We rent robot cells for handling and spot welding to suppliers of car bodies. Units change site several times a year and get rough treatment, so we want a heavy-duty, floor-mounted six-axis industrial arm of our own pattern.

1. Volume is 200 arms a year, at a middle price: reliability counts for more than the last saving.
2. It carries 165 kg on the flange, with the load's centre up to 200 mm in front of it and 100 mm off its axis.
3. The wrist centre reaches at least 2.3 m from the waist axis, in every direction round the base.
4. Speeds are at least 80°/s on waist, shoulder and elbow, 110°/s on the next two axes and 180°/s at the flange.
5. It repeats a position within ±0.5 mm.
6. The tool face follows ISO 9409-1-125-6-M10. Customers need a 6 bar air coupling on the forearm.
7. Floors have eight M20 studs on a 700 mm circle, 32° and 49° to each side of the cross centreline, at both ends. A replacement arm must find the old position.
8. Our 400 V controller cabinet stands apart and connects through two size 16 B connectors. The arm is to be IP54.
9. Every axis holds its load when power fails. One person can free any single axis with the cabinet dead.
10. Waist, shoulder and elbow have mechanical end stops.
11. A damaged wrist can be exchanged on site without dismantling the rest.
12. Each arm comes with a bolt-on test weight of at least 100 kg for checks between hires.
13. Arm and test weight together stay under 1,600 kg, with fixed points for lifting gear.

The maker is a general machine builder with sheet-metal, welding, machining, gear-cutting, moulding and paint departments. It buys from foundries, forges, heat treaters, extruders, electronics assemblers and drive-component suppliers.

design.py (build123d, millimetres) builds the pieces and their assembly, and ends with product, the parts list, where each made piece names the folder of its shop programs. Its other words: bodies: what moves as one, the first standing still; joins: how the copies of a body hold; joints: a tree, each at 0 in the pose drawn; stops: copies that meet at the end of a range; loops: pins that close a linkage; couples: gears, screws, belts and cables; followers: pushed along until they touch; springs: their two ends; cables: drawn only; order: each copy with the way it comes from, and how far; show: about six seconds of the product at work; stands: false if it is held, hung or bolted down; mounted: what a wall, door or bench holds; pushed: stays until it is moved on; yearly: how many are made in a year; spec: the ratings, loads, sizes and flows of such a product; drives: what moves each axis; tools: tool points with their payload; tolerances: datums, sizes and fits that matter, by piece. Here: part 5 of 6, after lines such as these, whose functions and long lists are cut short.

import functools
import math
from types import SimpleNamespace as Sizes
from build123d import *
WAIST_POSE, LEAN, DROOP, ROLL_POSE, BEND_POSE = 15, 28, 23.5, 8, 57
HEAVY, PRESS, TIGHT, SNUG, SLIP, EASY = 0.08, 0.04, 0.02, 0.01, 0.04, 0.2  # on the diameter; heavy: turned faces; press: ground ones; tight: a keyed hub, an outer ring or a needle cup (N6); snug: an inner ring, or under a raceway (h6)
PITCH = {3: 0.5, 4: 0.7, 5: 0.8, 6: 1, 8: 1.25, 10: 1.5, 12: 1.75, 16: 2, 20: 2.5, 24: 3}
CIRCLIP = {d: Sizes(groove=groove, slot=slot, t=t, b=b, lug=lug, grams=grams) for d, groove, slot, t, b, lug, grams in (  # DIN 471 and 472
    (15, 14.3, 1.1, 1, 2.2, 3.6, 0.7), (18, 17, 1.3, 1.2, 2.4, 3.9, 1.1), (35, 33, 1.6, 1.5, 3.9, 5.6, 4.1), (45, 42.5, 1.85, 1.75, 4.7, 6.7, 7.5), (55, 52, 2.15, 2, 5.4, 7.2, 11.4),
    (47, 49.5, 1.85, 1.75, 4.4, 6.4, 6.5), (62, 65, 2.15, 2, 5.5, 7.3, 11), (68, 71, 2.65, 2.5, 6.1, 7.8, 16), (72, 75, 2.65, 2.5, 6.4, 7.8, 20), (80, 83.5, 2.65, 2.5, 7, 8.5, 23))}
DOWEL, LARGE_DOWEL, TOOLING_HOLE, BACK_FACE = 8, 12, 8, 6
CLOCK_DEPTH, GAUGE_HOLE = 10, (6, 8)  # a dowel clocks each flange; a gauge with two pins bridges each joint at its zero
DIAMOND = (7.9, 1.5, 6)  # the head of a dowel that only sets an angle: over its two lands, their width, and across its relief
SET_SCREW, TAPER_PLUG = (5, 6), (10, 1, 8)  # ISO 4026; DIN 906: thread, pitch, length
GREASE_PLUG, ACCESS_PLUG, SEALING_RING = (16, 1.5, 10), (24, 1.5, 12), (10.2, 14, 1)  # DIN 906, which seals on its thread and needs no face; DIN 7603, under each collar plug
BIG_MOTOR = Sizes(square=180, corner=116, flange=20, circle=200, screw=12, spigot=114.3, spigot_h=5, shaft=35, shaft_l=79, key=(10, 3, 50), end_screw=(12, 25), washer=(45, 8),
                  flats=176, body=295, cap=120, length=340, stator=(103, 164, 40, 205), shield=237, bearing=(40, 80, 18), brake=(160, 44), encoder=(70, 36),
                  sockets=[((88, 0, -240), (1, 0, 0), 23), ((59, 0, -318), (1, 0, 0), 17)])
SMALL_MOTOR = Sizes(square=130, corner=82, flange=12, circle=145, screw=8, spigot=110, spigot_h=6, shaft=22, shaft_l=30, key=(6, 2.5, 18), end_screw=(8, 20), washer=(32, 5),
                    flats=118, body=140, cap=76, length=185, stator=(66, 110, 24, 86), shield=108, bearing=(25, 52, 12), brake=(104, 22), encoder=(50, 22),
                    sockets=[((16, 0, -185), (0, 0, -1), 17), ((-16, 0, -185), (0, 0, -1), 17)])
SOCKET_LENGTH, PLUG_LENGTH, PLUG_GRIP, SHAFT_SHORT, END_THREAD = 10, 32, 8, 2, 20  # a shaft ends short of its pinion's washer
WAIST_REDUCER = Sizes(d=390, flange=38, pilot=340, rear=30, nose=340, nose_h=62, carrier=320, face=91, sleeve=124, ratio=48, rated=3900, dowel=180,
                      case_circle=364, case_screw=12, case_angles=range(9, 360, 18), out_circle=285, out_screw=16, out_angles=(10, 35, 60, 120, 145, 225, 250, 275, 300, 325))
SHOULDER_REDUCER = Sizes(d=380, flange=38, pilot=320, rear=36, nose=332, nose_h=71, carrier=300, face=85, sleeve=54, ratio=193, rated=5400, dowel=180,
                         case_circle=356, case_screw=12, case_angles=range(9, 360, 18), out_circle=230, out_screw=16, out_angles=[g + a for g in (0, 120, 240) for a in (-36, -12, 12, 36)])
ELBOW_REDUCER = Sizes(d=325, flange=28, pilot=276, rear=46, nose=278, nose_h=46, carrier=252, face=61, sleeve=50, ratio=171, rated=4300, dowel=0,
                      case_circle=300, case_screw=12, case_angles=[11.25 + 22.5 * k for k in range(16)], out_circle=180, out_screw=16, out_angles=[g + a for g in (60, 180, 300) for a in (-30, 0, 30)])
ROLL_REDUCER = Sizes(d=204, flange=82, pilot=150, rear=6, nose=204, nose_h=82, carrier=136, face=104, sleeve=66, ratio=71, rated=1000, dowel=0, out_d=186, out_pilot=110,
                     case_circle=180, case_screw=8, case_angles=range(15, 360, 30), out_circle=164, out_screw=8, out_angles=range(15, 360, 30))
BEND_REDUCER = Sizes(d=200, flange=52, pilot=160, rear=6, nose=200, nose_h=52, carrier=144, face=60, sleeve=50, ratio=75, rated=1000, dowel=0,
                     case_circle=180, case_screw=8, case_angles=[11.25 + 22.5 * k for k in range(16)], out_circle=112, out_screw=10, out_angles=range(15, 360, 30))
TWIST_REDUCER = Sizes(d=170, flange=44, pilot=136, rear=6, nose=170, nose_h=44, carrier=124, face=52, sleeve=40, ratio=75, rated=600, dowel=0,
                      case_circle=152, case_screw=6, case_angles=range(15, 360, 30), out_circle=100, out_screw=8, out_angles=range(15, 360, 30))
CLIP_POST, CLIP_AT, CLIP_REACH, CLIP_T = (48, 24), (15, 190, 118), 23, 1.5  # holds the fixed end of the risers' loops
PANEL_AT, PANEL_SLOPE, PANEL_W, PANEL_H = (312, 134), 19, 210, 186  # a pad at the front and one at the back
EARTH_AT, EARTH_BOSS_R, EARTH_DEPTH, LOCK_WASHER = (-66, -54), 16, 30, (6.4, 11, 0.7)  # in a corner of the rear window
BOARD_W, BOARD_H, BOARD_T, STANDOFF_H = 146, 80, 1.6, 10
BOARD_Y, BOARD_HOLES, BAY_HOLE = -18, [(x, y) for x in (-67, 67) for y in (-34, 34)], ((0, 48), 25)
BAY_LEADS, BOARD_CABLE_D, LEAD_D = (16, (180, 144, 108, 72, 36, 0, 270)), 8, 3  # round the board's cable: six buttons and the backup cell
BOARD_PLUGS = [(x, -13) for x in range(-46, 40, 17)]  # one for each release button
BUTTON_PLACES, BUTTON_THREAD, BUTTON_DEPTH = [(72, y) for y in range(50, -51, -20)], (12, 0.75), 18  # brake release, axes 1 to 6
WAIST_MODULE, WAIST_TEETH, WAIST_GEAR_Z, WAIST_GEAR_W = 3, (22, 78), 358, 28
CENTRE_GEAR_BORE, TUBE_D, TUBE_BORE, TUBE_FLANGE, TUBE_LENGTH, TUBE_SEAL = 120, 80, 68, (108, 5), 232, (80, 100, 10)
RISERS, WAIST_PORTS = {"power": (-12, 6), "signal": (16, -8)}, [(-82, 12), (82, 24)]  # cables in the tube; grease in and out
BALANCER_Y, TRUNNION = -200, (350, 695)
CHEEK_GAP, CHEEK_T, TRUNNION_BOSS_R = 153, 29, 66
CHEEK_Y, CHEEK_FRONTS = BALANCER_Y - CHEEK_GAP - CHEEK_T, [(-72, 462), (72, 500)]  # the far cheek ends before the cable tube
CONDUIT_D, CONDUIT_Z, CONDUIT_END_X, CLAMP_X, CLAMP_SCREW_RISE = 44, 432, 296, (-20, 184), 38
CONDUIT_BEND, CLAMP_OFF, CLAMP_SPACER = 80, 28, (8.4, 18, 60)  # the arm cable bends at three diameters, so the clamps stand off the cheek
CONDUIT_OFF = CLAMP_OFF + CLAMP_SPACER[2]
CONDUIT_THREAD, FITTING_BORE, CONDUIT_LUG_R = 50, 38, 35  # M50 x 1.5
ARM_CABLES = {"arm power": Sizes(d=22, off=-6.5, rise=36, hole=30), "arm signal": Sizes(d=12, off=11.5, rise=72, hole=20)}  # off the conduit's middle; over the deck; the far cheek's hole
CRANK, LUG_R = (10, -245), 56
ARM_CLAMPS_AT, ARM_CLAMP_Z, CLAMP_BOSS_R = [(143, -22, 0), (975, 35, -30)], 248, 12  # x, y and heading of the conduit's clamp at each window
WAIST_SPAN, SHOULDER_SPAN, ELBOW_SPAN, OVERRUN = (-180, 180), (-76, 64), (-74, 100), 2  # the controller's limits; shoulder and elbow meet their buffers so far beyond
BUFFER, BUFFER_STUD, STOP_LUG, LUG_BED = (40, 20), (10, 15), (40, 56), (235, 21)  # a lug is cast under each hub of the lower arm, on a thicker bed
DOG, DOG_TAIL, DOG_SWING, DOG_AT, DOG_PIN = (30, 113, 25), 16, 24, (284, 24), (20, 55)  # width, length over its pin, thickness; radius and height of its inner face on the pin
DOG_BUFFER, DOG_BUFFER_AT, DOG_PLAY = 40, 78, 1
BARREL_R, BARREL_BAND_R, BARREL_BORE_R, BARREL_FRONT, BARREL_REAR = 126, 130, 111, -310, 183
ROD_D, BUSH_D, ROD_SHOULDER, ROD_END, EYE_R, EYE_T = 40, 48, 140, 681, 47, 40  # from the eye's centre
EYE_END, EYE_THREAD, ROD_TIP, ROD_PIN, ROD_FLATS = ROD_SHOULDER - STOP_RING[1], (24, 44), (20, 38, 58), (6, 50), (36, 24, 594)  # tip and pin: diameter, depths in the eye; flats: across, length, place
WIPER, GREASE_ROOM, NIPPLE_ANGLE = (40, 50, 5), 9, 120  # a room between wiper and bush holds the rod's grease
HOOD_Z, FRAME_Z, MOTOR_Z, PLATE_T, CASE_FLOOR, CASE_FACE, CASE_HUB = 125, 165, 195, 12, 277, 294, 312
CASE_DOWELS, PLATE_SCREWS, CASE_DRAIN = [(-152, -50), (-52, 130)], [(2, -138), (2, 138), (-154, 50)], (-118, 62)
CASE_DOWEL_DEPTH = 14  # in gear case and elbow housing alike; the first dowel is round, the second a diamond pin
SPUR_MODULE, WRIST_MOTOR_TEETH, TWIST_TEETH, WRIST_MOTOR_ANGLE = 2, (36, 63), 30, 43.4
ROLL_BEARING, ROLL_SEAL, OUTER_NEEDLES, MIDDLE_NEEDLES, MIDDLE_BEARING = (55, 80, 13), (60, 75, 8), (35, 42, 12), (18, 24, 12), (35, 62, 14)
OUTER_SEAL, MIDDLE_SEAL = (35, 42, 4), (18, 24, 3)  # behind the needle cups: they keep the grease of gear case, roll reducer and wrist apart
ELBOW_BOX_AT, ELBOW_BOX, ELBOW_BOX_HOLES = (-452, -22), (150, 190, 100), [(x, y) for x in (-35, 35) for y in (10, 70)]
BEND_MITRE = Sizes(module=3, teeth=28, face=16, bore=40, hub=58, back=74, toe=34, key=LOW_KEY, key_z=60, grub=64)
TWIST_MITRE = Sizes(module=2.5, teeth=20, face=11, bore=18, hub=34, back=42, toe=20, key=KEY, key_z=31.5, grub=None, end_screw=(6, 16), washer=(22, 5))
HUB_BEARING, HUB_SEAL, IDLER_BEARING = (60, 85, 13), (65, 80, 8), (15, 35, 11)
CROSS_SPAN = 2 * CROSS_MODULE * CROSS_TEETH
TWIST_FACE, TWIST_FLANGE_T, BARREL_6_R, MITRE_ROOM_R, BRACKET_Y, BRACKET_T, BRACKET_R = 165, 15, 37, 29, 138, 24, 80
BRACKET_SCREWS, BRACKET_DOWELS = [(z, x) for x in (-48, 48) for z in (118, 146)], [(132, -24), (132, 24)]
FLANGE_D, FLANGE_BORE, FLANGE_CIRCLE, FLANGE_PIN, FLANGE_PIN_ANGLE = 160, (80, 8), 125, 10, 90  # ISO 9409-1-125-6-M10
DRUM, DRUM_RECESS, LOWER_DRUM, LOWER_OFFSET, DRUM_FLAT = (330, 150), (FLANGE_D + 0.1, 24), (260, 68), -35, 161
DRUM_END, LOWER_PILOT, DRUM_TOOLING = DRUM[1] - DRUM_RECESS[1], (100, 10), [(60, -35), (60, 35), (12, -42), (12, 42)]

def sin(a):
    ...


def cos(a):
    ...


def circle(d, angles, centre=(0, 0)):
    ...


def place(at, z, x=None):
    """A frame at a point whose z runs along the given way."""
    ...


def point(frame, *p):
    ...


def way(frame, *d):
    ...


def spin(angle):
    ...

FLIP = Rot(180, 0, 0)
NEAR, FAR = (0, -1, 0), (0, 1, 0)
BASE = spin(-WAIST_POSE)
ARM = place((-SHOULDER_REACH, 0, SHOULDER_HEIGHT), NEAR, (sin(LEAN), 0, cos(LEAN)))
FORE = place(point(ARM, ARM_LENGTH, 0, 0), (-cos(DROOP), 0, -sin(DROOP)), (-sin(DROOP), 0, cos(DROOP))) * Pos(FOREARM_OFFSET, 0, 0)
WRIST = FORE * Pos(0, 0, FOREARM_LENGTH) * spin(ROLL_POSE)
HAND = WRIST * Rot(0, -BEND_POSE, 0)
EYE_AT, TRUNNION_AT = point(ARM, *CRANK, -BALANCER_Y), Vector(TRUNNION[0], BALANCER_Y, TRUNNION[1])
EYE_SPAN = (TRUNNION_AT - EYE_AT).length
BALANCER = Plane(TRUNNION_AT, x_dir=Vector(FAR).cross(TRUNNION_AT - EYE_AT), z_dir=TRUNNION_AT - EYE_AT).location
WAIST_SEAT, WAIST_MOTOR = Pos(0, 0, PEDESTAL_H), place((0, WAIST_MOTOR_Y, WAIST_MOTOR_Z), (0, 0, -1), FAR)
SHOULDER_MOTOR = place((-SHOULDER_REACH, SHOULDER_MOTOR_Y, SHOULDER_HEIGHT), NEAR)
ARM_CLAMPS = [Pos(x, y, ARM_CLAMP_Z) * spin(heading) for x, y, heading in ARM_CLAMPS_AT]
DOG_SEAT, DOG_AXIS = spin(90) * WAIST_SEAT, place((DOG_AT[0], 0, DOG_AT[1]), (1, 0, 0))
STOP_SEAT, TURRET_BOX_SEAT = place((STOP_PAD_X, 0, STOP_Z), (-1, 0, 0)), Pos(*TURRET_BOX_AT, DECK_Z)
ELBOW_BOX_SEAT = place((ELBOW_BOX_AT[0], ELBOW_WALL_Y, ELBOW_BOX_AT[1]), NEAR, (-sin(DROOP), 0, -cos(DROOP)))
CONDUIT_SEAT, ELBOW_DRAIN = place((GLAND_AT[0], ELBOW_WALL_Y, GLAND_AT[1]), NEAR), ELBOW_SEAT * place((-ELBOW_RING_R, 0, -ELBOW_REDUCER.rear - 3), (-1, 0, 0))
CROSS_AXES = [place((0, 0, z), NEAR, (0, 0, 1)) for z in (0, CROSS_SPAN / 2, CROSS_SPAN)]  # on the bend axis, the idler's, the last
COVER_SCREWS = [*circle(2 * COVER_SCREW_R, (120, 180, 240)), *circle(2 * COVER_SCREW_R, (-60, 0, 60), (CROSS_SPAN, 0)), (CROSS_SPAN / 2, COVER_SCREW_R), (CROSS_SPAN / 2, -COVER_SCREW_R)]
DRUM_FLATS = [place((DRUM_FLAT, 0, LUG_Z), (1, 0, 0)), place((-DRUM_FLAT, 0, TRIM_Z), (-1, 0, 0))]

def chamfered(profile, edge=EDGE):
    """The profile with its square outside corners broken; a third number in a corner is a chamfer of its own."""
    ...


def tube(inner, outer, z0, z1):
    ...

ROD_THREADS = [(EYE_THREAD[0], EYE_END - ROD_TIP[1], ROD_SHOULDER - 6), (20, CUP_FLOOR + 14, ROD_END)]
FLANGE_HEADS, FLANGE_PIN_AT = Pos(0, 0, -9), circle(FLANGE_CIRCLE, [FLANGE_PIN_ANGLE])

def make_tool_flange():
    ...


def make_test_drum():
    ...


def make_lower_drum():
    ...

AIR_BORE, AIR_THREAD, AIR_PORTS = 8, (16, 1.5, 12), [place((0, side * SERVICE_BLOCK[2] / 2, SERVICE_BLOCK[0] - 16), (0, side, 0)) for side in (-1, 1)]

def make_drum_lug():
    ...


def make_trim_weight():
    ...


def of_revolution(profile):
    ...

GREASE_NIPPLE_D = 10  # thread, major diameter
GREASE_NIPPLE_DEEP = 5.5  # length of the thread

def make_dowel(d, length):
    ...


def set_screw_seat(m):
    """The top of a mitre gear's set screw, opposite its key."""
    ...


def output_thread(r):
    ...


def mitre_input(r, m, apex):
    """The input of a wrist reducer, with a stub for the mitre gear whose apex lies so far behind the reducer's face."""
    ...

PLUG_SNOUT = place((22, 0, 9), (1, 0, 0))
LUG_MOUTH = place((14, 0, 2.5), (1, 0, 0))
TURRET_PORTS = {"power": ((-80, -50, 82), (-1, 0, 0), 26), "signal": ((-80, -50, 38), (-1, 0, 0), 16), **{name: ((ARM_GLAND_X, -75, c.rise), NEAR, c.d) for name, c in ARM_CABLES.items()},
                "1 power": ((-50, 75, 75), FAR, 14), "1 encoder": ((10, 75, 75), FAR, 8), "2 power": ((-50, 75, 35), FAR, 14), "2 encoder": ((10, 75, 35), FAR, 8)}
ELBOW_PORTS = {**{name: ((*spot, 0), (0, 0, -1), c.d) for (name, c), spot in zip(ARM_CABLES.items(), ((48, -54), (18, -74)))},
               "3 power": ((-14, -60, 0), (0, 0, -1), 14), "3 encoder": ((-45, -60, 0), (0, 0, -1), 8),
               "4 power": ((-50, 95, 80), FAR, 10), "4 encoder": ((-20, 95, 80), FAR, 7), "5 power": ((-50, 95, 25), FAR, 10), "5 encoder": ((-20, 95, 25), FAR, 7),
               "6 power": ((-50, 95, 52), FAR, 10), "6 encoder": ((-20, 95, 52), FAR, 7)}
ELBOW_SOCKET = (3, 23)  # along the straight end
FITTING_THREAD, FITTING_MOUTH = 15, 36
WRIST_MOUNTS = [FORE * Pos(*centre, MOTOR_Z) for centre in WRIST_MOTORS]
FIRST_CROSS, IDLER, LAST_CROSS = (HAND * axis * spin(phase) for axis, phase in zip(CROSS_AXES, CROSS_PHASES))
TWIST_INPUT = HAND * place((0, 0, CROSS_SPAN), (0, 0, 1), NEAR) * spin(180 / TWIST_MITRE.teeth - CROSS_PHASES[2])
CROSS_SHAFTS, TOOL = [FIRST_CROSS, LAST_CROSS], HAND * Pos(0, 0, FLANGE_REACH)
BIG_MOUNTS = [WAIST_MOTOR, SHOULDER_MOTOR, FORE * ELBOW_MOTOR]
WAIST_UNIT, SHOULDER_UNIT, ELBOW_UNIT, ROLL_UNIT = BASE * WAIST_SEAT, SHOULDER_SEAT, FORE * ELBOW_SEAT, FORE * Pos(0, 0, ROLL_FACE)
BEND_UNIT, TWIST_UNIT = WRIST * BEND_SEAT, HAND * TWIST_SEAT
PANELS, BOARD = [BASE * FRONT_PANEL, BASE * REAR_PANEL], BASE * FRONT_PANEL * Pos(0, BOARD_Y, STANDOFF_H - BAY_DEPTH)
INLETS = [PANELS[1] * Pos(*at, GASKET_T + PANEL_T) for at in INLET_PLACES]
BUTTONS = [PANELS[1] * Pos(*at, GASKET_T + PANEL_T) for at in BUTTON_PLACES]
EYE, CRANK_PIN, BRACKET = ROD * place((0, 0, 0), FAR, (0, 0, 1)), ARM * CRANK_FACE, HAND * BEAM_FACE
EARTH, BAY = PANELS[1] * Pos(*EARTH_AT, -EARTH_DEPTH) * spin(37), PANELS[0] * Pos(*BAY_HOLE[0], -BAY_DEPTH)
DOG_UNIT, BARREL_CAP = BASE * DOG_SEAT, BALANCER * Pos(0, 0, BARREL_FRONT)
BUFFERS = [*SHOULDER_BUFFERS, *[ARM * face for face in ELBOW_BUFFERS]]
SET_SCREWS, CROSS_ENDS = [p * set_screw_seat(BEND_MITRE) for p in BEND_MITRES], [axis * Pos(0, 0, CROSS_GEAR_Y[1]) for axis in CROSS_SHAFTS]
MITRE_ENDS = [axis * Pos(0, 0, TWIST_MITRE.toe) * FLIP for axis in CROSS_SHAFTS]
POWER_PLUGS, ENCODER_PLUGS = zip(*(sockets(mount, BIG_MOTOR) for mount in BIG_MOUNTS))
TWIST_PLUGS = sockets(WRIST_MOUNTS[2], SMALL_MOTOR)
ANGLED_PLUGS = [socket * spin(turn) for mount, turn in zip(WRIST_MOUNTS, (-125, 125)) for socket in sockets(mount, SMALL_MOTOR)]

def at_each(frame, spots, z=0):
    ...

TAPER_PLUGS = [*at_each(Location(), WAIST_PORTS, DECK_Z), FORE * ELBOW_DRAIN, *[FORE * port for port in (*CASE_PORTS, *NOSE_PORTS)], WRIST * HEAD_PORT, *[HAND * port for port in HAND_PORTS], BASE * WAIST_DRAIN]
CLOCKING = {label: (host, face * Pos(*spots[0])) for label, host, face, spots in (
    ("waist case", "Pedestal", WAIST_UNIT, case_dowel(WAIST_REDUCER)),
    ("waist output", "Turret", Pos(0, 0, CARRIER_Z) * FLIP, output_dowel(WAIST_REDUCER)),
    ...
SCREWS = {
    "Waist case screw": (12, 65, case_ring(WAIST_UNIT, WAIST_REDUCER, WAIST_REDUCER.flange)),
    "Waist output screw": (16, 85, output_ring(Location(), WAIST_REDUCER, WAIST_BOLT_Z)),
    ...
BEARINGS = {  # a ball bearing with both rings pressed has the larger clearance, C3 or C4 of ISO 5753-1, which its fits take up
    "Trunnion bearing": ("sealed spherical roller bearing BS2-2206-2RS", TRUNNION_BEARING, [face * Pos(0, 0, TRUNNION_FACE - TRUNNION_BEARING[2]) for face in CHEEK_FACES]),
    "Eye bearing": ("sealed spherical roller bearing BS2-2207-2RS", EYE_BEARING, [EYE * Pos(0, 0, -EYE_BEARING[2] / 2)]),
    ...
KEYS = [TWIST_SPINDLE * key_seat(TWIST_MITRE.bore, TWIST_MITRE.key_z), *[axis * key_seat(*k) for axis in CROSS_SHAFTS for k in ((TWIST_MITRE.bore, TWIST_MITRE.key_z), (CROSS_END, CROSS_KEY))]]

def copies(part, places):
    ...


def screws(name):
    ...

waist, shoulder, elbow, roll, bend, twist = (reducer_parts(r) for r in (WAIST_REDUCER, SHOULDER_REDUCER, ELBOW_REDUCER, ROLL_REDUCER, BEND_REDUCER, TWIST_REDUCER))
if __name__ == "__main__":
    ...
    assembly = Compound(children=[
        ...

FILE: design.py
        *copies(of_revolution(chamfered(tube(0, LARGE_DOWEL + SNUG, -20, 15), 1)), at_each(BRACKET, BRACKET_DOWELS)),  # Bracket dowel
        TWIST_UNIT * twist.case,  # Twist reducer case-1
        *copies(twist.bearing, [TWIST_UNIT * p for p in twist.bearings]),  # Twist main bearing
        TWIST_UNIT * twist.carrier,  # Twist reducer carrier-1
        TWIST_INPUT * Pos(0, 0, TWIST_FACE - CROSS_SPAN) * mitre_input(TWIST_REDUCER, TWIST_MITRE, TWIST_FACE - CROSS_SPAN),  # Twist reducer input-1
        *screws("Twist case screw"),  # Twist case screw
        TOOL * make_tool_flange(),  # Tool flange-1
        *screws("Flange screw"),  # Flange screw
        TOOL * make_test_drum(),  # Test drum-1
        TOOL * Pos(*FLANGE_PIN_AT[0], -FLANGE_PIN) * make_dowel(FLANGE_PIN, 2 * FLANGE_PIN),  # Drum dowel-1
        *screws("Drum screw"),  # Drum screw
        TOOL * Pos(LOWER_OFFSET, 0, DRUM_END) * make_lower_drum(),  # Lower drum-1
        *screws("Lower drum screw"),  # Lower drum screw
        TOOL * DRUM_FLATS[0] * make_drum_lug(),  # Drum lug-1
        TOOL * DRUM_FLATS[1] * make_trim_weight(),  # Trim weight-1
        *screws("Trim screw"),  # Trim screw
    ])


# ================================================================ product
def run(name, first=1, last=None):
    """The names of a row of copies."""
    return [f"{name}-{k}" for k in range(first, (last or (len(SCREWS[name][2]) if name in SCREWS else first)) + 1)]


def one(*names):
    return [f"{name}-1" for name in names]


def made(material, finish, **more):
    return {"material": material, "finish": finish, **more}


def bought(name, finish, grams, material="steel", **more):
    return {"bought": name, "finish": finish, "material": material, "grams": grams, **more}


def thread(male, d, at, z0, z1, pitch=0):
    return {"male": male, "d": d, "pitch": pitch or PITCH[d], "from": tuple(point(at, 0, 0, z0)), "to": tuple(point(at, 0, 0, z1))}


BLUE, DARK, BLACK, STEEL = "#1c96e0 paint", "#3a302c paint", "#1b1a19 paint", "bright steel"
IRON, GEAR_STEEL, SHAFT_STEEL, MILD = "ductile iron", "case-hardening steel 16MnCr5", "alloy steel 42CrMo4", "mild steel S235"
MADE = {
    **{name: made(IRON, BLUE) for name in ("Pedestal", "Turret", "Lower arm", "Balancer barrel", "Elbow housing", "Gear case", "Forearm", "Wrist housing", "Tilting body", "Wrist bracket")},
    **{name: made(GEAR_STEEL, STEEL) for name in ("Centre gear", "Waist pinion", "Roll pinion", "Bend pinion", "Twist pinion", "Roll wheel", "Bend wheel", "Twist wheel", "Cross gear", "Idler")},  # a gear works hones the hardened flanks
    **{name: made(SHAFT_STEEL, STEEL) for name in ("Roll shaft", "Bend shaft", "Twist shaft", "Bend spindle", "Twist spindle", "Cross shaft", "Idler pin", "Tool flange")},
    **{name: made(SHAFT_STEEL, "#5a4a40 paint") for name in ("Trunnion pin", "Crank pin")},
    **{name: made("spring steel", "blackened steel") for name in ("Outer spring", "Middle spring", "Inner spring")},
    **{name: made("steel C45", STEEL) for name in ("Cable tube", "Quill", "Quill spacer", "Inner spacer", "Outer spacer", "Spring disc", "Large end washer", "Small end washer", "Mitre washer")},
    "Seal sleeve": made(SHAFT_STEEL, STEEL),
    "Stop ring": made("steel C45", "blackened steel"),
    "Spring guide": made("acetal (POM)", "white plastic"),
    "Dog": made("structural steel S355", "zinc steel"),
    **{name: made(MILD, DARK) for name in ("Stop block", "Dog housing", "Service block")},
    **{name: made(MILD, BLUE) for name in ("Test drum", "Lower drum", "Drum lug")},
    "Trim weight": made(MILD, "#14305c paint"),
    "Balancer rod": made(SHAFT_STEEL, "chrome", threads=[thread(True, d, Location(), z0, z1) for d, z0, z1 in ROD_THREADS]),
    "Rod eye": made("structural steel S355", DARK, threads=[thread(False, EYE_THREAD[0], place((EYE_END, 0, 0), (1, 0, 0)), 0, -EYE_THREAD[1])]),
    "Rod bush": made("phosphor bronze", "bronze"),
    "Barrel cap": made("steel C45", "#4a342e paint"),
    "Barrel cover": made("aluminium 6061-T6", BLUE),
    "Motor plate": made("structural steel S355", BLUE),
    "Oval cover": made("aluminium 5052-H32", "#ecebe0 paint"),
    "Service cover": made("aluminium 5052-H32", "#c4dcee paint"),
    "Connector plate": made(MILD, "zinc steel"),
    "Panel gasket": made("foam", "black rubber"),
    "Brake board": made("FR4", "green"),
}


def motor_pieces(label, name, m, grams):
    threads = {"housing": [thread(True, d, place(at, out), 0, SOCKET_LENGTH, 1) for at, out, d in m.sockets], "rotor": [thread(False, m.end_screw[0], Pos(0, 0, m.shaft_l), 0, -END_THREAD)]}
    looks = (("housing", BLACK, "aluminium"), ("stator", "copper", "steel"), ("rotor", STEEL, "steel"), ("bearing", STEEL, "steel"), ("brake", "blackened steel", "steel"), ("encoder", "grey plastic", "aluminium"))
    return {f"{label} {part}": bought(name, finish, g, material, **({"threads": threads[part]} if part in threads else {})) for (part, finish, material), g in zip(looks, grams)}


def reducer_pieces(label, r, grams, finish=DARK):
    name = f"cycloidal reducer {r.ratio}:1, {r.d} mm, {r.rated} N m, grease-lubricated, with output seal, for the {label.lower()} axis"
    output = [thread(False, r.out_screw, Pos(*s, r.face), 0, -output_thread(r)) for s in circle(r.out_circle, r.out_angles)]
    case = {"threads": [thread(False, r.case_screw, Pos(*s), 0, 20) for s in circle(r.case_circle, r.case_angles)]} if r is ROLL_REDUCER else {}
    return {f"{label} reducer case": bought(name, finish, grams[0], **case), f"{label} reducer carrier": bought(name, BLUE if r is ROLL_REDUCER else finish, grams[1], threads=output),
            f"{label} reducer input": bought(name, STEEL, grams[2]), f"{label} main bearing": bought(name, STEEL, grams[3])}


def bearing_pieces(label, name, sizes):
    bore, outer, width = sizes
    grams = round(0.0046 * (outer ** 2 - bore ** 2) * width)
    return {f"{label} {ring} ring": bought(f"{name}, {bore} x {outer} x {width}", STEEL, round(share * grams), "bearing steel") for ring, share in (("inner", 0.3), ("outer", 0.7))}


def set_screw_thread(m):
    return thread(False, SET_SCREW[0], set_screw_seat(m), (m.hub - m.bore) / 2 - SET_SCREW[1], -SET_SCREW[1])


def plug_piece(name, d, grams):
    return bought(name, BLACK, grams, "zinc", threads=[thread(False, d, Location(), -PLUG_GRIP, 0, 1)])


def taper_plug_piece(sizes, finish, grams, more=""):
    d, pitch, length = sizes
    return bought(f"taper screw plug DIN906 M{d} x {pitch}, precoated with sealant{more}", finish, grams, threads=[thread(True, d, Location(), -length, 0, pitch)])


def diamond_pin_piece(shank, head, grams):
    return bought(f"hardened dowel pin, shank {DOWEL} p6 x {shank}, with diamond head {DIAMOND[0]} x {head}, lands of {DIAMOND[1]}", STEEL, grams, "bearing steel")


BOUGHT = {
    **{name: {"bought": f"ISO4762 M{d}x{length}", "finish": "blackened steel"} for name, (d, length, _) in SCREWS.items()},
    **{name: {"bought": f"ISO4762 M{SCREWS[name][0]}x{SCREWS[name][1]}", "finish": BLUE} for name in ("Shoulder output screw", "Elbow output screw", "Barrel cover screw")},
    "Waist case screw": {"bought": "ISO4762 M12x65", "finish": "zinc steel"},
    **motor_pieces("Main motor", "AC servo motor 5.5 kW 400 V, 35 N m at 1500 rpm, 3000 rpm at most, with shaft seal, 24 V brake of 55 N m, absolute encoder and thermal protector", BIG_MOTOR, (6500, 13300, 7400, 400, 4200, 300)),
    **motor_pieces("Wrist motor", "AC servo motor 2 kW 400 V, 9.5 N m at 2000 rpm, 3000 rpm at most, with short shaft, shaft seal, 24 V brake of 14 N m, absolute encoder and thermal protector", SMALL_MOTOR, (2600, 3500, 2000, 130, 1200, 150)),
    **reducer_pieces("Waist", WAIST_REDUCER, (13000, 45000, 7000, 2000)),
    **reducer_pieces("Shoulder", SHOULDER_REDUCER, (16000, 50000, 1800, 2200)),
    **reducer_pieces("Elbow", ELBOW_REDUCER, (10000, 33500, 3500, 1500), BLUE),
    **reducer_pieces("Roll", ROLL_REDUCER, (11500, 9000, 1300, 450), "#5c5040 paint"),
    **reducer_pieces("Bend", BEND_REDUCER, (5800, 5700, 1300, 380), BLUE),
    **reducer_pieces("Twist", TWIST_REDUCER, (3500, 3700, 600, 240), "#4f7fa8 paint"),
    **{k: v for label, (name, sizes, _) in BEARINGS.items() for k, v in bearing_pieces(label, name, sizes).items()},
    **{f"Circlip {d}": bought(f"{'bore circlip DIN 472' if c.groove > d else 'shaft circlip DIN 471'} {d} x {c.t}, groove {c.groove} x {c.slot}", "blackened spring steel", c.grams, "spring steel", flexible=True)
       for d, c in CIRCLIP.items()},
    **{label: bought("rotary shaft seal {} x {} x {}, type A, fkm".format(*sizes), "black rubber", g, "rubber") for label, sizes, g in (("Tube seal", TUBE_SEAL, 60), ("Roll seal", ROLL_SEAL, 30), ("Hub seal", HUB_SEAL, 38))},
    "Large shaft seal": bought("lip sealing ring for needle cups G {} x {} x {}, NBR".format(*OUTER_SEAL), "black rubber", 4, "rubber"),
    "Small shaft seal": bought("lip sealing ring for needle cups G {} x {} x {}, NBR".format(*MIDDLE_SEAL), "black rubber", 1.2, "rubber"),
    "Rod wiper": bought("metal-cased rod wiper {} x {} x {}, NBR".format(*WIPER), "black rubber", 12, "rubber"),
    "Large needle bearing": bought("drawn cup needle bearing HK3512, 35 x 42 x 12", STEEL, 27),
    "Small needle bearing": bought("drawn cup needle bearing HK1812, 18 x 24 x 12", STEEL, 13),
    "Spindle needle bearing": bought("drawn cup needle bearing HK2012, 20 x 26 x 12", STEEL, 14),
    "Needle thrust bearing": bought("needle thrust bearing AXK2035 between two washers AS2035, 20 x 35 x 4", STEEL, 16, "bearing steel"),
    "Thrust washer": bought("bronze thrust washer 18 x 28 x 1.5", "bronze", 5, "bronze"),
    "Spindle washer": bought("bronze thrust washer 20 x 30 x 1.5", "bronze", 5, "bronze"),
    "Large shim": bought("shim ring DIN988 40 x 50 x 1", STEEL, 5.5),
    "Small shim": bought("shim ring DIN988 18 x 25 x 1", STEEL, 1.8),
    "Bend mitre gear": bought("stock mitre gear, module 3, 28 teeth, case-hardened and lapped, bored 40 with keyway 12 x 2.2 and M5 hole", STEEL, 730, threads=[set_screw_thread(BEND_MITRE)]),

    "Twist mitre gear": bought("stock mitre gear, module 2.5, 20 teeth, case-hardened and lapped, bore 18 with keyway 6 x 2.8", STEEL, 170),
    "Key": bought("parallel key DIN6885 A 6 x 6 x 20, steel C45", STEEL, 5.3, "steel C45"),
    "Low key": bought("low parallel key DIN6885-3 A 12 x 6 x 25, steel C45", STEEL, 12.7, "steel C45"),
    "Clocking dowel": diamond_pin_piece(CLOCK_DEPTH, CLOCK_DEPTH, 6.2),
    "Drum dowel": {"bought": f"ISO2338 {FLANGE_PIN}x{2 * FLANGE_PIN}"},
    "Stop dowel": bought("hardened dowel pin ISO8734 20 m6 x 40", STEEL, 98, "bearing steel"),
    "Dog pin": bought("hardened dowel pin {} x {}, {} oversize".format(*DOG_PIN, PRESS), STEEL, 135, "bearing steel"),
    "Dog buffer": bought(f"polyurethane buffer sleeve {DOG_PIN[0]} x {DOG_BUFFER} x {DOG[2] + 2 * DOG_PLAY}, 92 Shore A", "black rubber", 31, "TPU"),
    "Buffer": bought("polyurethane stop buffer {} x {}, 92 Shore A, on a steel plate with stud M{} x {}".format(*BUFFER, *BUFFER_STUD), "black rubber", 60, "TPU",
                     threads=[thread(True, BUFFER_STUD[0], Location(), -BUFFER_STUD[1], 0)]),
    "Rod pin": bought(f"spring pin ISO8752 {ROD_PIN[0]} x {EYE_T}", "blackened spring steel", 5.5, "spring steel"),
    "Plate screw": {"bought": "ISO10642 M8x25", "finish": "blackened steel"},
    "Dowel": {"bought": "ISO2338 8x40"},
    "Diamond dowel": diamond_pin_piece(CASE_DOWEL_DEPTH, PLATE_T + CASE_DOWEL_DEPTH, 11.5),
    "Bracket dowel": bought("hardened dowel pin ISO8734 12 m6 x 35", STEEL, 31, "bearing steel"),
    "Set screw": {"bought": "ISO4026 M{}x{}".format(*SET_SCREW), "finish": "blackened steel"},
    "Large end screw": {"bought": "ISO10642 M{}x{}".format(*BIG_MOTOR.end_screw), "finish": "blackened steel"},
    "Small end screw": {"bought": "ISO10642 M{}x{}".format(*SMALL_MOTOR.end_screw), "finish": "blackened steel"},
    "Taper plug": taper_plug_piece(TAPER_PLUG, "blackened steel", 4),
    "Mitre screw": {"bought": "ISO10642 M{}x{}".format(*TWIST_MITRE.end_screw), "finish": "blackened steel"},
    "Panel spacer": bought("steel spacer sleeve 6.4 x 10 x 4", "zinc steel", 1.5),
    "Earth lug": bought("ring terminal M6 for 6 mm2", "tin", 2, "copper"),
    "Lock washer": bought("toothed lock washer DIN6797 A, {} x {} x {}".format(*LOCK_WASHER), "zinc steel", 0.3, "spring steel"),
    "Bay grommet": bought("slit multi-cable grommet for a 25 mm hole, EPDM", "black rubber", 9, "rubber"),
    "Tube grommet": bought("slit multi-cable grommet for a 68 mm bore, EPDM", "black rubber", 70, "rubber"),
    "Cheek grommet": bought("slit cable grommet for a 30 mm hole, EPDM", "black rubber", 14, "rubber"),
    "Signal grommet": bought("slit cable grommet for a 20 mm hole, EPDM", "black rubber", 8, "rubber"),
    "Anchor stud": {"bought": "ROD M20x80", "finish": "blackened steel"},
    "Anchor nut": {"bought": "ISO4032 M20", "finish": "blackened steel"},
    "Anchor washer": {"bought": "ISO7089 M20", "finish": "blackened steel"},
    "Panel screw": {"bought": "ISO7380 M6x16"},
    "Cover screw": {"bought": "ISO10642 M5x16"},
    "Preload nut": {"bought": "ISO4032 M20"},
    "Lock nut": {"bought": "ISO4035 M20"},
    "Standoff": bought("hexagon standoff M3 x 10, male and female", "brass", 2, "brass", threads=[thread(True, 3, Location(), 0, -6), thread(False, 3, Location(), STANDOFF_H, STANDOFF_H - 7)]),
    "Eye bolt": bought("swivelling eye bolt M16, grade 10, 1500 kg in any direction", "zinc steel", 273, threads=[thread(True, 16, Location(), -27, 0)]),
    "Drain plug": taper_plug_piece(GREASE_PLUG, "blackened steel", 14, ", with magnet"),
    "Grease plug": taper_plug_piece(GREASE_PLUG, BLUE, 13),
    "Access plug": taper_plug_piece(ACCESS_PLUG, "blackened steel", 36),
    "Breather": bought("membrane vent M16 x 1.5, IP67, with its O-ring", "black plastic", 5, "PA6", threads=[thread(True, 16, Location(), -10, 0, 1.5)]),
    "Grease nipple": bought("grease nipple M10x1, DIN 71412 A, straight", "zinc steel", 6.1, threads=[thread(True, GREASE_NIPPLE_D, Location(), -GREASE_NIPPLE_DEEP, 0, 1)]),
    "Air coupling": bought("self-closing quick coupling for compressed air, 8 mm bore, 10 bar, M16 x 1.5, with sealing ring", "brass", 120, "brass",
                           threads=[thread(True, AIR_THREAD[0], Location(), 2 - AIR_THREAD[2], 0, AIR_THREAD[1])]),
    "Sealing ring": bought("flat sealing ring DIN 7603 10 x 14 x 1, copper, for M10", "copper", 0.65, "copper"),
    "Wrist plug": bought("screw plug DIN908 M10 x 1", "blackened steel", 7, threads=[thread(True, 10, Location(), -8, 0, 1)]),
    "Power inlet": bought("heavy-duty bulkhead connector 16 B with keyed power modules, 690 V 40 A", "grey paint", 320, "aluminium"),
    "Signal inlet": bought("heavy-duty bulkhead connector 16 B with keyed insert, 72 pins, 250 V 10 A", "grey paint", 280, "aluminium"),
    "Release button": bought("momentary push button M12 x 0.75, 24 V 2 A, IP65, with guard ring", "black plastic", 6, "PA6", threads=[thread(True, BUTTON_THREAD[0], Location(), 0, -9, BUTTON_THREAD[1])]),
    "Power plug": plug_piece("keyed servo power plug M23, 630 V 30 A", 23, 70),
    "Straight plug": plug_piece("keyed servo plug M17, 630 V 20 A", 17, 35),
    "Angled plug": plug_piece("keyed angled servo plug M17, 630 V 20 A", 17, 40),
    "Turret terminal box": bought("die-cast terminal box 160 x 150 x 110, IP65, with glands and terminal strip", BLACK, 1900, "aluminium"),
    "Elbow terminal box": bought("die-cast terminal box 150 x 190 x 100, IP65, with glands and terminal strip", BLACK, 2100, "aluminium",
                                 threads=[thread(False, 6, Pos(*s), 0, 9) for s in ELBOW_BOX_HOLES]),
    "Conduit elbow": bought("swept conduit elbow 90 degrees, radius 80, for 44 mm conduit, M50 x 1.5", "black plastic", 160, "PA6", threads=[thread(True, CONDUIT_THREAD, Location(), -CHEEK_T, 0, 1.5)]),
    "Conduit fitting": bought("straight swivel fitting for 44 mm conduit, M50 x 1.5", "black plastic", 50, "PA6", threads=[thread(True, CONDUIT_THREAD, Location(), -FITTING_THREAD, 0, 1.5)]),
    "Conduit clamp": bought("lined band clamp for 44 mm conduit, 16 wide, ribbed to catch its corrugations", "zinc steel", 55),
    "Clamp spacer": bought("steel spacer sleeve {} x {} x {}".format(*CLAMP_SPACER), "blackened steel", 94),
    "Power clip": bought("lined P-clip DIN3016 for 26 mm cable, 16 wide", "zinc steel", 22),
    "Signal clip": bought("lined P-clip DIN3016 for 16 mm cable, 16 wide", "zinc steel", 17),
}

# ---------------------------------------------------------------- bodies and joints
def motor(label, k, *parts):
    """The copies of the k-th motor of a kind, or some of them."""
    return [c for part in parts or ("housing", "stator", "brake", "encoder", "rotor", "bearing")
            for c in (run(f"{label} bearing", 2 * k - 1, 2 * k) if part == "bearing" else run(f"{label} {part}", k))]


def motor_screws(label, k):
    return run(f"{label} screw", 4 * k - 3, 4 * k)


def stator_side(label, k):
    return motor(label, k, "housing", "stator", "brake", "encoder") + motor_screws(label, k)


def reducer(label):
    return one(*[f"{label} reducer {part}" for part in ("case", "carrier", "input")]) + run(f"{label} main bearing", 1, 2)


def case_side(label):
    return one(f"{label} reducer case") + run(f"{label} main bearing", 1, 2) + run(f"{label} case screw")


def bearing(label, k=1):
    return [f"{label} bearing {ring} ring-{k}" for ring in ("inner", "outer")]


def wrist_rotor(k, label):
    return [f"Wrist motor rotor-{k}", f"{label} pinion-1", f"Small end washer-{k}", f"Small end screw-{k}"]


def cross_shaft(k):
    return [f"Cross shaft-{k}", f"Cross gear-{k}", f"Twist mitre gear-{k + 1}", f"Small shim-{k}", f"Mitre washer-{k}", f"Mitre screw-{k}", f"Inner spacer-{k}", f"Small end washer-{k + 3}", f"Small end screw-{k + 3}",
            *run("Key", 2 * k, 2 * k + 1), *run("Cross bearing inner ring", 2 * k - 1, 2 * k)]


def dowels(*labels):
    return [f"Clocking dowel-{list(CLOCKING).index(label) + 1}" for label in labels]


BODIES = {
    "base": one("Pedestal"),
    "turret": one("Turret", "Waist reducer carrier", "Cable tube", "Stop block", "Stop dowel", "Eye bolt", "Drain plug", "Turret terminal box", "Conduit elbow", "Tube grommet", "Cheek grommet", "Signal grommet")
    + dowels("waist output", "shoulder case") + run("Buffer", 1, 2) + run("Clamp spacer", 1, 2) + run("Waist output screw") + run("Tube screw") + run("Taper plug", 1, 2)
    + stator_side("Main motor", 1) + stator_side("Main motor", 2) + run("Main motor bearing", 1, 4) + run("Power plug", 1, 2) + run("Straight plug", 1, 2) + case_side("Shoulder")
    + run("Stop screw") + run("Turret box screw") + run("Conduit clamp", 1, 2) + run("Clamp screw") + run("Trunnion pin", 1, 2) + run("Trunnion bearing inner ring", 1, 2) + run("Pin screw", 1, 8),
    "dog": one("Dog"),
    "waist gear": one("Waist reducer input", "Centre gear"),
    "waist rotor": one("Main motor rotor", "Waist pinion", "Large end washer", "Large end screw"),
    "lower arm": one("Lower arm", "Shoulder reducer carrier", "Elbow reducer carrier", "Crank pin", "Eye bearing inner ring") + run("Shoulder output screw") + run("Elbow output screw")
    + run("Grease plug", 1, 2) + run("Pin screw", 9, 12) + ["Circlip 35-2"] + dowels("shoulder output", "elbow output") + run("Buffer", 3, 4) + run("Conduit clamp", 3, 4) + run("Arm clamp screw"),
    "shoulder rotor": ["Main motor rotor-2", "Shoulder reducer input-1"],
    "balancer": one("Balancer barrel", "Barrel cap", "Rod bush", "Barrel cover", "Outer spring", "Middle spring", "Inner spring") + run("Barrel cap screw") + run("Barrel cover screw")
    + run("Trunnion bearing outer ring", 1, 2) + ["Grease plug-3"] + one("Breather", "Rod wiper", "Grease nipple", "Spring guide"),
    "balancer rod": one("Balancer rod", "Spring disc", "Preload nut", "Lock nut", "Rod eye", "Stop ring", "Rod pin", "Eye bearing outer ring", "Circlip 72"),
    "forearm": one("Elbow housing", "Elbow terminal box", "Motor plate", "Gear case", "Service block", "Air coupling", "Roll bearing outer ring", "Circlip 80", "Forearm", "Conduit fitting")
    + run("Roll seal", 1, 2) + run("Taper plug", 3, 7) + run("Plate screw", 1, len(PLATE_SCREWS)) + dowels("elbow case", "forearm root", "roll case") + case_side("Elbow") + case_side("Roll")
    + stator_side("Main motor", 3) + run("Main motor bearing", 5, 6) + [c for k in (1, 2, 3) for c in stator_side("Wrist motor", k)] + run("Wrist motor bearing", 1, 3)
    + ["Power plug-3"] + run("Straight plug", 3, 5) + run("Angled plug", 1, 4) + one("Dowel", "Diamond dowel")
    + run("Elbow box screw") + run("Gear case screw") + run("Top case screw") + run("Service block screw") + run("Forearm screw"),
    "elbow rotor": ["Main motor rotor-3", "Elbow reducer input-1"],
    "roll rotor": wrist_rotor(1, "Roll"),
    "roll shaft": one("Roll shaft", "Roll wheel", "Circlip 55", "Large needle bearing", "Large shaft seal", "Roll bearing inner ring", "Roll reducer input"),
    "wrist": one("Wrist housing", "Roll reducer carrier", "Bend shaft bearing outer ring", "Circlip 62", "Quill", "Quill bearing outer ring", "Spindle bearing outer ring", "Quill spacer", "Circlip 68", "Hub bearing inner ring", "Seal sleeve")
    + one("Outer spacer", "Circlip 47", "Wrist plug", "Sealing ring") + run("Roll output screw") + case_side("Bend") + run("Cross bearing outer ring", 1, 2) + ["Taper plug-8"] + dowels("roll output", "bend case"),
    "bend motor bearing": ["Wrist motor bearing-4"],
    "bend rotor": wrist_rotor(2, "Bend"),
    "bend shaft": one("Bend shaft", "Bend wheel", "Circlip 35", "Bend shaft bearing inner ring", "Bend spindle", "Quill bearing inner ring", "Spindle bearing inner ring", "Circlip 45")
    + one("Bend mitre gear", "Large shim", "Low key", "Set screw") + ["Circlip 35-3"] + run("Small needle bearing", 1, 2) + run("Small shaft seal", 1, 2) + run("Spindle needle bearing", 1, 2),
    "bend input": ["Bend reducer input-1", "Bend mitre gear-2", "Set screw-2"],
    "hand": one("Tilting body", "Bend reducer carrier", "Hub seal", "Hub bearing outer ring", "Idler pin", "Idler bearing inner ring", "Circlip 15", "Oval cover", "Wrist bracket") + case_side("Twist")
    + run("Cross bearing outer ring", 3, 4) + ["Outer spacer-2", "Circlip 47-2"] + run("Wrist plug", 2, 3) + run("Sealing ring", 2, 3) + one("Access plug") + run("Taper plug", 9, 10) + dowels("bend output", "twist case")
    + run("Cover screw", 1, len(COVER_SCREWS)) + run("Bend output screw") + run("Bracket screw") + run("Bracket dowel", 1, 2),
    "twist motor front bearing": ["Wrist motor bearing-5"],
    "twist motor rear bearing": ["Wrist motor bearing-6"],
    "twist rotor": wrist_rotor(3, "Twist"),
    "thrust washers": run("Thrust washer", 1, 2) + one("Spindle washer", "Needle thrust bearing"),
    "twist shaft": one("Twist shaft", "Twist wheel", "Twist spindle", "Twist mitre gear", "Key") + run("Circlip 18", 1, 3),
    "first cross shaft": cross_shaft(1),
    "idler": one("Idler", "Idler bearing outer ring"),
    "last cross shaft": cross_shaft(2),
    "twist input": ["Twist reducer input-1", "Twist mitre gear-4", "Circlip 18-4"],
    "flange": one("Tool flange", "Twist reducer carrier", "Test drum", "Drum dowel", "Lower drum", "Drum lug", "Trim weight") + dowels("twist output")
    + run("Flange screw") + run("Drum screw") + run("Lower drum screw") + run("Trim screw"),
}


def hinge(name, on, frame, span=None, pose=0, moves=None):
    """A hinge about the z of a frame; its span is the controller's, from the axis' own zero."""
    return {"name": name, "type": "hinge", "on": on, "moves": moves or name, "at": tuple(frame.position), "axis": tuple(way(frame, 0, 0, 1)), **({"range": [a - pose for a in span]} if span else {})}


BEND_AXIS = HAND * CROSS_AXES[0]
EYE_SPANS = [(TRUNNION_AT - point(ARM * spin(LEAN - lean), *CRANK, -BALANCER_Y)).length for lean in range(SHOULDER_SPAN[0], SHOULDER_SPAN[1] + 1)]
JOINTS = [
    hinge("waist", "base", Location(), WAIST_SPAN, WAIST_POSE - 90, "turret"),  # at its zero the arm stands over the service cover, with the inlets behind it
    hinge("shoulder", "turret", ARM * FLIP, SHOULDER_SPAN, LEAN, "lower arm"),
    hinge("elbow", "lower arm", ELBOW_UNIT * FLIP, ELBOW_SPAN, -LEAN - DROOP, "forearm"),
    hinge("roll", "forearm", ROLL_UNIT, (-200, 200), ROLL_POSE, "wrist"),
    hinge("bend", "wrist", BEND_AXIS, (-125, 125), BEND_POSE, "hand"),
    hinge("twist", "hand", TOOL, (-360, 360), 0, "flange"),
    hinge("dog", "base", DOG_UNIT * DOG_AXIS, (-DOG_SWING, DOG_SWING), DOG_SWING),
    hinge("balancer", "turret", place(TRUNNION_AT, FAR)),
    {"name": "balancer rod", "type": "slide", "on": "balancer", "moves": "balancer rod", "at": tuple(point(BALANCER, 0, 0, BARREL_FRONT)), "axis": tuple(way(BALANCER, 0, 0, -1)),
     "range": [math.floor(min(EYE_SPANS) - EYE_SPAN), math.ceil(max(EYE_SPANS) - EYE_SPAN)]},
    hinge("waist gear", "turret", WAIST_SEAT),
    hinge("waist rotor", "turret", WAIST_MOTOR * FLIP),
    hinge("shoulder rotor", "turret", SHOULDER_MOTOR * FLIP),
    hinge("elbow rotor", "forearm", BIG_MOUNTS[2]),
    hinge("roll shaft", "forearm", ROLL_UNIT),
    hinge("roll rotor", "forearm", WRIST_MOUNTS[0]),
    hinge("bend input", "wrist", BEND_UNIT * FLIP),
    hinge("bend shaft", "wrist", WRIST),
    hinge("twist input", "hand", TWIST_UNIT),
    hinge("last cross shaft", "hand", LAST_CROSS),
    hinge("idler", "hand", IDLER),
    hinge("first cross shaft", "hand", FIRST_CROSS),
    # The wrist is coupled: a shaft or rotor turns with its own axis and with each axis before it.
    hinge("bend motor bearing", "forearm", WRIST_MOUNTS[1]),
    hinge("bend rotor", "bend motor bearing", WRIST_MOUNTS[1]),
    hinge("thrust washers", "wrist", WRIST),
    hinge("twist shaft", "thrust washers", WRIST),
    hinge("twist motor front bearing", "forearm", WRIST_MOUNTS[2]),
    hinge("twist motor rear bearing", "twist motor front bearing", WRIST_MOUNTS[2]),
    hinge("twist rotor", "twist motor rear bearing", WRIST_MOUNTS[2]),
]


STOPS = [
    *[{"joint": "shoulder", "at": limit + s * OVERRUN - LEAN, "between": ["Lower arm-1", f"Buffer-{k}"]} for limit, s, k in zip(SHOULDER_SPAN, (-1, 1), (1, 2))],
    *[{"joint": "elbow", "at": limit + s * OVERRUN + LEAN + DROOP, "between": ["Elbow housing-1", f"Buffer-{k}"]} for limit, s, k in zip(ELBOW_SPAN, (-1, 1), (3, 4))],
    *[{"joint": "dog", "at": at, "between": ["Dog-1", f"Dog buffer-{k}"]} for at, k in ((-2 * DOG_SWING, 1), (0, 2))],
]


def geared(follows, drive, ratio, *between):
    return {"follows": follows, "drive": drive, "ratio": ratio, "between": list(between)}


def reduced(follows, drive, r):
    return {**geared(follows, drive, r.ratio, *one(f"{drive.title()} reducer input", f"{drive.title()} reducer carrier")), "unit": True}


WAIST_STAGE, WRIST_STAGE = WAIST_TEETH[1] / WAIST_TEETH[0], WRIST_MOTOR_TEETH[1] / WRIST_MOTOR_TEETH[0]
COUPLES = [
    reduced("waist gear", "waist", WAIST_REDUCER),
    geared("waist rotor", "waist gear", -WAIST_STAGE, "Waist pinion-1", "Centre gear-1"),
    reduced("shoulder rotor", "shoulder", SHOULDER_REDUCER),
    reduced("elbow rotor", "elbow", ELBOW_REDUCER),
    reduced("roll shaft", "roll", ROLL_REDUCER),
    geared("roll rotor", "roll shaft", -WRIST_STAGE, "Roll pinion-1", "Roll wheel-1"),
    reduced("bend input", "bend", BEND_REDUCER),
    geared("bend shaft", "bend input", -1, "Bend mitre gear-1", "Bend mitre gear-2"),
    geared("bend motor bearing", "roll", -WRIST_STAGE, "Bend pinion-1", "Bend wheel-1"),
    geared("bend rotor", "bend shaft", -WRIST_STAGE, "Bend pinion-1", "Bend wheel-1"),
    reduced("twist input", "twist", TWIST_REDUCER),
    geared("last cross shaft", "twist input", -1, "Twist mitre gear-3", "Twist mitre gear-4"),
    geared("idler", "last cross shaft", -1, "Idler-1", "Cross gear-2"),
    geared("first cross shaft", "idler", -1, "Cross gear-1", "Idler-1"),
    geared("thrust washers", "bend", 1, "Twist mitre gear-1", "Twist mitre gear-2"),
    geared("twist shaft", "first cross shaft", 1, "Twist mitre gear-1", "Twist mitre gear-2"),
    geared("twist motor front bearing", "roll", -1, "Twist pinion-1", "Twist wheel-1"),
    geared("twist motor rear bearing", "thrust washers", -1, "Twist pinion-1", "Twist wheel-1"),
    geared("twist rotor", "twist shaft", -1, "Twist pinion-1", "Twist wheel-1"),
]
MOTOR_TORQUE, MOTOR_PEAK, REDUCER_PEAK, EFFICIENCY = {"Main motor": 35, "Wrist motor": 9.5}, 3, 2.5, 0.8


def drive(joint, label, k, r, stage, speed, **more):
    """The driver's current limits keep rated and peak torque within what both motor and reducer bear."""
    rated = MOTOR_TORQUE[label] * r.ratio * stage * EFFICIENCY
    return {"joint": joint, "by": motor(label, k, "stator", "rotor"), "rated": 10 * math.floor(min(rated, r.rated) / 10), "peak": round(min(MOTOR_PEAK * rated, REDUCER_PEAK * r.rated)), "speed": speed, "brake": True, **more}


DRIVES = [
    drive("waist", "Main motor", 1, WAIST_REDUCER, WAIST_STAGE, 105),
    drive("shoulder", "Main motor", 2, SHOULDER_REDUCER, 1, 90),  # of up to 10000 N m with 165 kg 250 mm off the flange, the balancer leaves it 4790; reaching over its own back is for passing through
    drive("elbow", "Main motor", 3, ELBOW_REDUCER, 1, 100),  # the level forearm with that load takes 3860 N m
    drive("roll", "Wrist motor", 1, ROLL_REDUCER, WRIST_STAGE, 140),
    drive("bend", "Wrist motor", 2, BEND_REDUCER, WRIST_STAGE, 130, **{"with": "roll"}),
    drive("twist", "Wrist motor", 3, TWIST_REDUCER, 1, 220, **{"with": "bend"}),  # it turns with the roll too
]
# Round dowels (m6 in H7) and the keyed hubs listed here are transition fits, and those hubs go on warm: blind holes, keys, circlips, set screws and end screws hold them, not the press
# Flanges that close a grease room are set in liquid sealant, which is not listed
PRESSED = [
    ("Tube grommet-1", "Cable tube-1"), ("Cheek grommet-1", "Turret-1"), ("Signal grommet-1", "Turret-1"), ("Bay grommet-1", "Pedestal-1"), ("Tube seal-1", "Pedestal-1"), ("Centre gear-1", "Waist reducer input-1"),
    ("Rod bush-1", "Barrel cap-1"), ("Eye bearing outer ring-1", "Rod eye-1"), ("Stop dowel-1", "Turret-1"), ("Drum dowel-1", "Test drum-1"), ("Dowel-1", "Gear case-1"), ("Diamond dowel-1", "Gear case-1"),
    ("Rod wiper-1", "Barrel cap-1"), ("Rod pin-1", "Rod eye-1"), ("Large shaft seal-1", "Roll shaft-1"), *[(seal, "Bend shaft-1") for seal in run("Small shaft seal", 1, 2)],
    *[(pin, "Dog housing-1") for pin in run("Dog pin", 1, 3)],
    *[(*dowels(label), f"{host}-1") for label, (host, _) in CLOCKING.items()],
    *[pair for k in (1, 2) for pair in ((f"Trunnion bearing outer ring-{k}", "Balancer barrel-1"), (f"Bracket dowel-{k}", "Tilting body-1"), (f"Small needle bearing-{k}", "Bend shaft-1"),
                                        (f"Spindle needle bearing-{k}", "Bend spindle-1"), (f"Cross gear-{k}", f"Cross shaft-{k}"), (f"Twist mitre gear-{k + 1}", f"Cross shaft-{k}"))],
    ("Roll bearing outer ring-1", "Gear case-1"), ("Roll bearing inner ring-1", "Roll shaft-1"), ("Roll seal-1", "Gear case-1"), ("Roll seal-2", "Forearm-1"), ("Large needle bearing-1", "Roll shaft-1"),
    ("Bend shaft bearing inner ring-1", "Bend shaft-1"), ("Quill-1", "Wrist housing-1"), ("Quill bearing inner ring-1", "Bend spindle-1"), ("Spindle bearing inner ring-1", "Bend spindle-1"),
    ("Bend mitre gear-1", "Bend spindle-1"), ("Bend mitre gear-2", "Bend reducer input-1"), ("Twist mitre gear-1", "Twist spindle-1"), ("Twist mitre gear-4", "Twist reducer input-1"),
    *[(f"Cross bearing inner ring-{k}", f"Cross shaft-{(k + 1) // 2}") for k in (1, 2, 3, 4)],
    ("Hub seal-1", "Tilting body-1"), ("Hub bearing outer ring-1", "Tilting body-1"), ("Hub bearing inner ring-1", "Wrist housing-1"), ("Seal sleeve-1", "Wrist housing-1"),
    ("Idler pin-1", "Tilting body-1"), ("Idler bearing outer ring-1", "Idler-1"), ("Idler bearing inner ring-1", "Idler pin-1"),
]


# ---------------------------------------------------------------- cables
def cable(d, *corners, finish="black rubber"):
    """A cable along corners (body, point) or (body, point, radius), each rounded by an arc of more than three diameters."""
    spots = [Vector(c[1]) for c in corners]
    through = [(corners[0][0], spots[0], spots[1] - spots[0])]
    for (body, _, *radius), a, p, b in zip(corners[1:], spots, spots[1:], spots[2:]):
        u, v = (p - a).normalized(), (b - p).normalized()
        r, half = radius[0] if radius else 3.4 * d, u.get_angle(v) / 2
        apex = [(body, p + (v - u).normalized() * (r / cos(half) - r), u + v)] if half > 25 else []
        through += [(body, p - u * (r * sin(half) / cos(half)), u), *apex, (body, p + v * (r * sin(half) / cos(half)), v)]
    through.append((corners[-1][0], spots[-1], spots[-1] - spots[-2]))
    through = [t for t, before in zip(through, [None] + through) if not before or (t[1] - before[1]).length > d / 2]
    return {"d": d, "finish": finish, "through": [[body, tuple(p), tuple(u.normalized())] for body, p, u in through]}


def on(body, frame, *corners):
    return [(body, point(frame, *c[:3]), *c[3:]) for c in corners]


def leaving(body, mouth, length):
    """The two corners of a cable's straight way out of a gland or plug."""
    return on(body, mouth, (0, 0, 0), (0, 0, length))


def lead(body, frame, port, plug, lengths, *corners):
    """From a terminal box to a motor's plug."""
    box, ports = (TURRET_BOX_SEAT, TURRET_PORTS) if body == "turret" else (FORE * ELBOW_BOX_SEAT, ELBOW_PORTS)
    at, out, d = ports[port]
    return cable(d, *leaving(body, box * place(at, out), lengths[0]), *on(body, frame, *corners), *leaving(body, plug, lengths[1])[::-1])


RISER_LOOP = [(225, 10), (130, -215), (-120, -215), (-235, -40)]  # 1.4 m from clip to grommet, so the waist's half turn twists a riser by 130 degrees a metre


def riser(port, inlet, side, level):
    """From the pedestal's inlet through its clip, round a free loop at that level, and up the hollow waist."""
    (at, out, d), spot = TURRET_PORTS[port], RISERS[port]
    gland, back, x, z = TURRET_BOX_SEAT * place(at, out), inlet * Pos(0, 0, -18) * FLIP, side * (CLIP_AT[0] + CLIP_REACH), CLIP_AT[2] - CLIP_T - d / 2
    loop = on("base", BASE, (x, 85, z), *[(side * u, v, level) for u, v in RISER_LOOP])
    return cable(d, *leaving("base", back, (back.position.Z - z) / sin(PANEL_SLOPE)), *loop, ("base", (*spot, level)), ("turret", (*spot, gland.position.Z)), *leaving("turret", gland, 40)[::-1])


WORLD, PLUG_END = Location(), Pos(0, 0, PLUG_LENGTH - PLUG_GRIP)
CONDUIT_START, CONDUIT_Y = CONDUIT_END_X - CONDUIT_BEND - ELBOW_SOCKET[0] - 1, CHEEK_Y - CONDUIT_OFF
BAY_SPOT = (BAY_HOLE[0][0], BAY_HOLE[0][1] - BOARD_Y)
BAY_SPOTS = circle(*BAY_LEADS, BAY_SPOT)


def arm_cable(name, loop):
    """The two open ends of a cable that runs in the conduit from the turret's box to the elbow's; loop: how far it stands out behind the elbow's wall."""
    c = ARM_CABLES[name]
    start, end, z = TURRET_BOX_SEAT * place(*TURRET_PORTS[name][:2]), FORE * ELBOW_BOX_SEAT * place(*ELBOW_PORTS[name][:2]), CONDUIT_Z + c.off
    return [cable(c.d, *leaving("turret", start, 110), *on("turret", WORLD, (CONDUIT_END_X, -300, z), (CONDUIT_END_X, CONDUIT_Y, z, CONDUIT_BEND), (CONDUIT_START, CONDUIT_Y, z))),
            cable(c.d, *on("forearm", FORE * CONDUIT_SEAT, (c.off, 0, 8), (c.off, 0, -loop)), *leaving("forearm", end, loop)[::-1])]

CABLES = [
    riser("power", INLETS[0], 1, 36),
    riser("signal", INLETS[1], -1, 70),
    cable(4, *leaving("base", INLETS[0] * Pos(0, -33, -18) * FLIP, 18.5), *on("base", EARTH * LUG_MOUTH, (0, 0, 0)), finish="green plastic"),
    cable(BOARD_CABLE_D, *on("base", BOARD, (0, BOARD_H / 2 - 3, 8), (*BAY_SPOT, 8), (*BAY_SPOT, -90)), *on("base", BASE, (75, 0, 150)), *leaving("base", INLETS[0] * Pos(0, 26, -18) * FLIP, 90)[::-1]),
    cable(LEAD_D, *on("base", BOARD, (-10, BOARD_H / 2 - 12, 10), (-10, BOARD_H / 2 - 12, 20), (*BAY_SPOTS[6], 20), (*BAY_SPOTS[6], -70)), *leaving("base", INLETS[1] * Pos(0, -26, -18) * FLIP, 90)[::-1]),
    *[cable(LEAD_D, *on("base", BOARD, (*plug, 9), (*plug, 20), (*spot, 20), (*spot, -100)), *on("base", BASE, (-110, 100, 160 + y / 4)), *leaving("base", button * Pos(0, 0, -BUTTON_DEPTH) * FLIP, 50)[::-1])
      for plug, spot, button, (_, y) in zip(BOARD_PLUGS, BAY_SPOTS, BUTTONS, BUTTON_PLACES)],
    lead("turret", WORLD, "1 power", POWER_PLUGS[0] * PLUG_END, (165, 58)),
    lead("turret", WORLD, "1 encoder", ENCODER_PLUGS[0] * PLUG_END, (130, 52)),
    lead("turret", WORLD, "2 power", POWER_PLUGS[1] * PLUG_END, (115, 80), (-178, 280, 465)),
    lead("turret", WORLD, "2 encoder", ENCODER_PLUGS[1] * PLUG_END, (140, 70), (-217, 305, 465)),
    *arm_cable("arm power", 110),
    *arm_cable("arm signal", 135),
    cable(CONDUIT_D, *on("turret", WORLD, (CONDUIT_START, CONDUIT_Y, CONDUIT_Z), (-75, CONDUIT_Y, CONDUIT_Z), (-245, -420, CONDUIT_Z, 170)),
          *on("lower arm", ARM, (-88, -98, 345, 170)), *on("lower arm", ARM * ARM_CLAMPS[0], (-88, 0, CLAMP_OFF), (117, 0, CLAMP_OFF)), *on("lower arm", ARM, (600, 57, ARM_CLAMP_Z + CLAMP_OFF)),
          *on("lower arm", ARM * ARM_CLAMPS[1], (-50, 0, CLAMP_OFF, 134), (92, 0, CLAMP_OFF, 134)), *on("lower arm", ARM, (1052, -190, 338, 140)),
          # the loop behind the elbow has the length to follow the forearm up; it ends near the axis
          *on("forearm", WORLD, (300, -385, 1310, 134), (215, -112, 1310, 134)), *on("forearm", FORE * CONDUIT_SEAT, (0, 0, 180, 134), (0, 0, 14)), finish="black plastic"),
    lead("forearm", FORE, "3 power", POWER_PLUGS[2] * PLUG_END, (258, 60), (-300, 328, -190)),
    lead("forearm", FORE, "3 encoder", ENCODER_PLUGS[2] * PLUG_END, (323, 60), (-280, 393, -160)),
    lead("forearm", FORE, "4 power", ANGLED_PLUGS[0] * PLUG_SNOUT, (150, 40), (-100, -36, -84)),
    lead("forearm", FORE, "4 encoder", ANGLED_PLUGS[1] * PLUG_SNOUT, (150, 30), (-100, -46, -100)),
    lead("forearm", FORE, "5 power", ANGLED_PLUGS[2] * PLUG_SNOUT, (150, 40), (-100, 45, -84)),
    lead("forearm", FORE, "5 encoder", ANGLED_PLUGS[3] * PLUG_SNOUT, (150, 30), (-100, 56, -100)),
    lead("forearm", FORE, "6 power", TWIST_PLUGS[1] * PLUG_END, (150, 54)),
    lead("forearm", FORE, "6 encoder", TWIST_PLUGS[0] * PLUG_END, (150, 72)),
]


# ---------------------------------------------------------------- order of assembly
def put(names, frame=None, travel=60):
    """A step: the copies come in against the z of a frame."""
    names = [names] if isinstance(names, str) else names
    return {"put": names, **({"from": tuple(way(frame, 0, 0, 1)), "travel": travel} if frame is not None else {})}


def screwed(name, first=1, last=None):
    _, length, places = SCREWS[name]
    return put(run(name, first, last), places[first - 1], length + 40)


def one_by_one(name):
    """Screws round a tube go in singly."""
    return [screwed(name, k, k) for k in range(1, len(SCREWS[name][2]) + 1)]


def group(name, frame, travel, *steps):
    """What is built aside, and the step that puts it in."""
    return [{"group": name, "steps": list(steps)}, put("@" + name, frame, travel)]


def routed(name, frame, *moves):
    """A step of several straight moves in a frame, from the copy's place outward."""
    return {"put": [name], "path": [tuple(point(frame, *move) - frame.position) for move in moves]}


def keyed(k):
    return put(f"Key-{k}", KEYS[k - 1], 20)


def grub(k):
    return put(f"Set screw-{k}", SET_SCREWS[k - 1], 20)


def plugged(*numbers):
    return [put(f"Taper plug-{k}", TAPER_PLUGS[k - 1], 30) for k in numbers]


def pinned(*labels):
    return [put(dowels(label), CLOCKING[label][1], 40) for label in labels]


def wrist_motor_steps(k, label):
    """A wrist motor with its pinion goes on to the plate on the bench, where its screws lie open."""
    return [*group(f"{label.lower()} motor", REARWARD, 100, put(motor("Wrist motor", k)), *[put(name, FORE, 70) for name in wrist_rotor(k, label)[1:]]), put(motor_screws("Wrist motor", k), REARWARD, 220)]


def cross_steps(k, axis):
    """A cross shaft with its bearings; its mitre gear is larger than their seat, and follows from inside."""
    return [*group(f"cross shaft {k}", axis, 130, put(f"Cross shaft-{k}"), put(bearing("Cross", 2 * k - 1), axis, 80), put(f"Inner spacer-{k}", axis), put(f"Outer spacer-{k}", axis), put(bearing("Cross", 2 * k), axis),
                   put(f"Small shim-{k}", axis * FLIP, 30), keyed(2 * k), keyed(2 * k + 1)), put(f"Circlip 47-{k}", axis)]


def mitre_screwed(k):
    return [put(f"Mitre {name}-{k}", MITRE_ENDS[k - 1], 180) for name in ("washer", "screw")]


def buffered(*numbers):
    return [put(f"Buffer-{k}", BUFFERS[k - 1], 30) for k in numbers]


REARWARD, BACK = FORE * FLIP, WRIST * FLIP
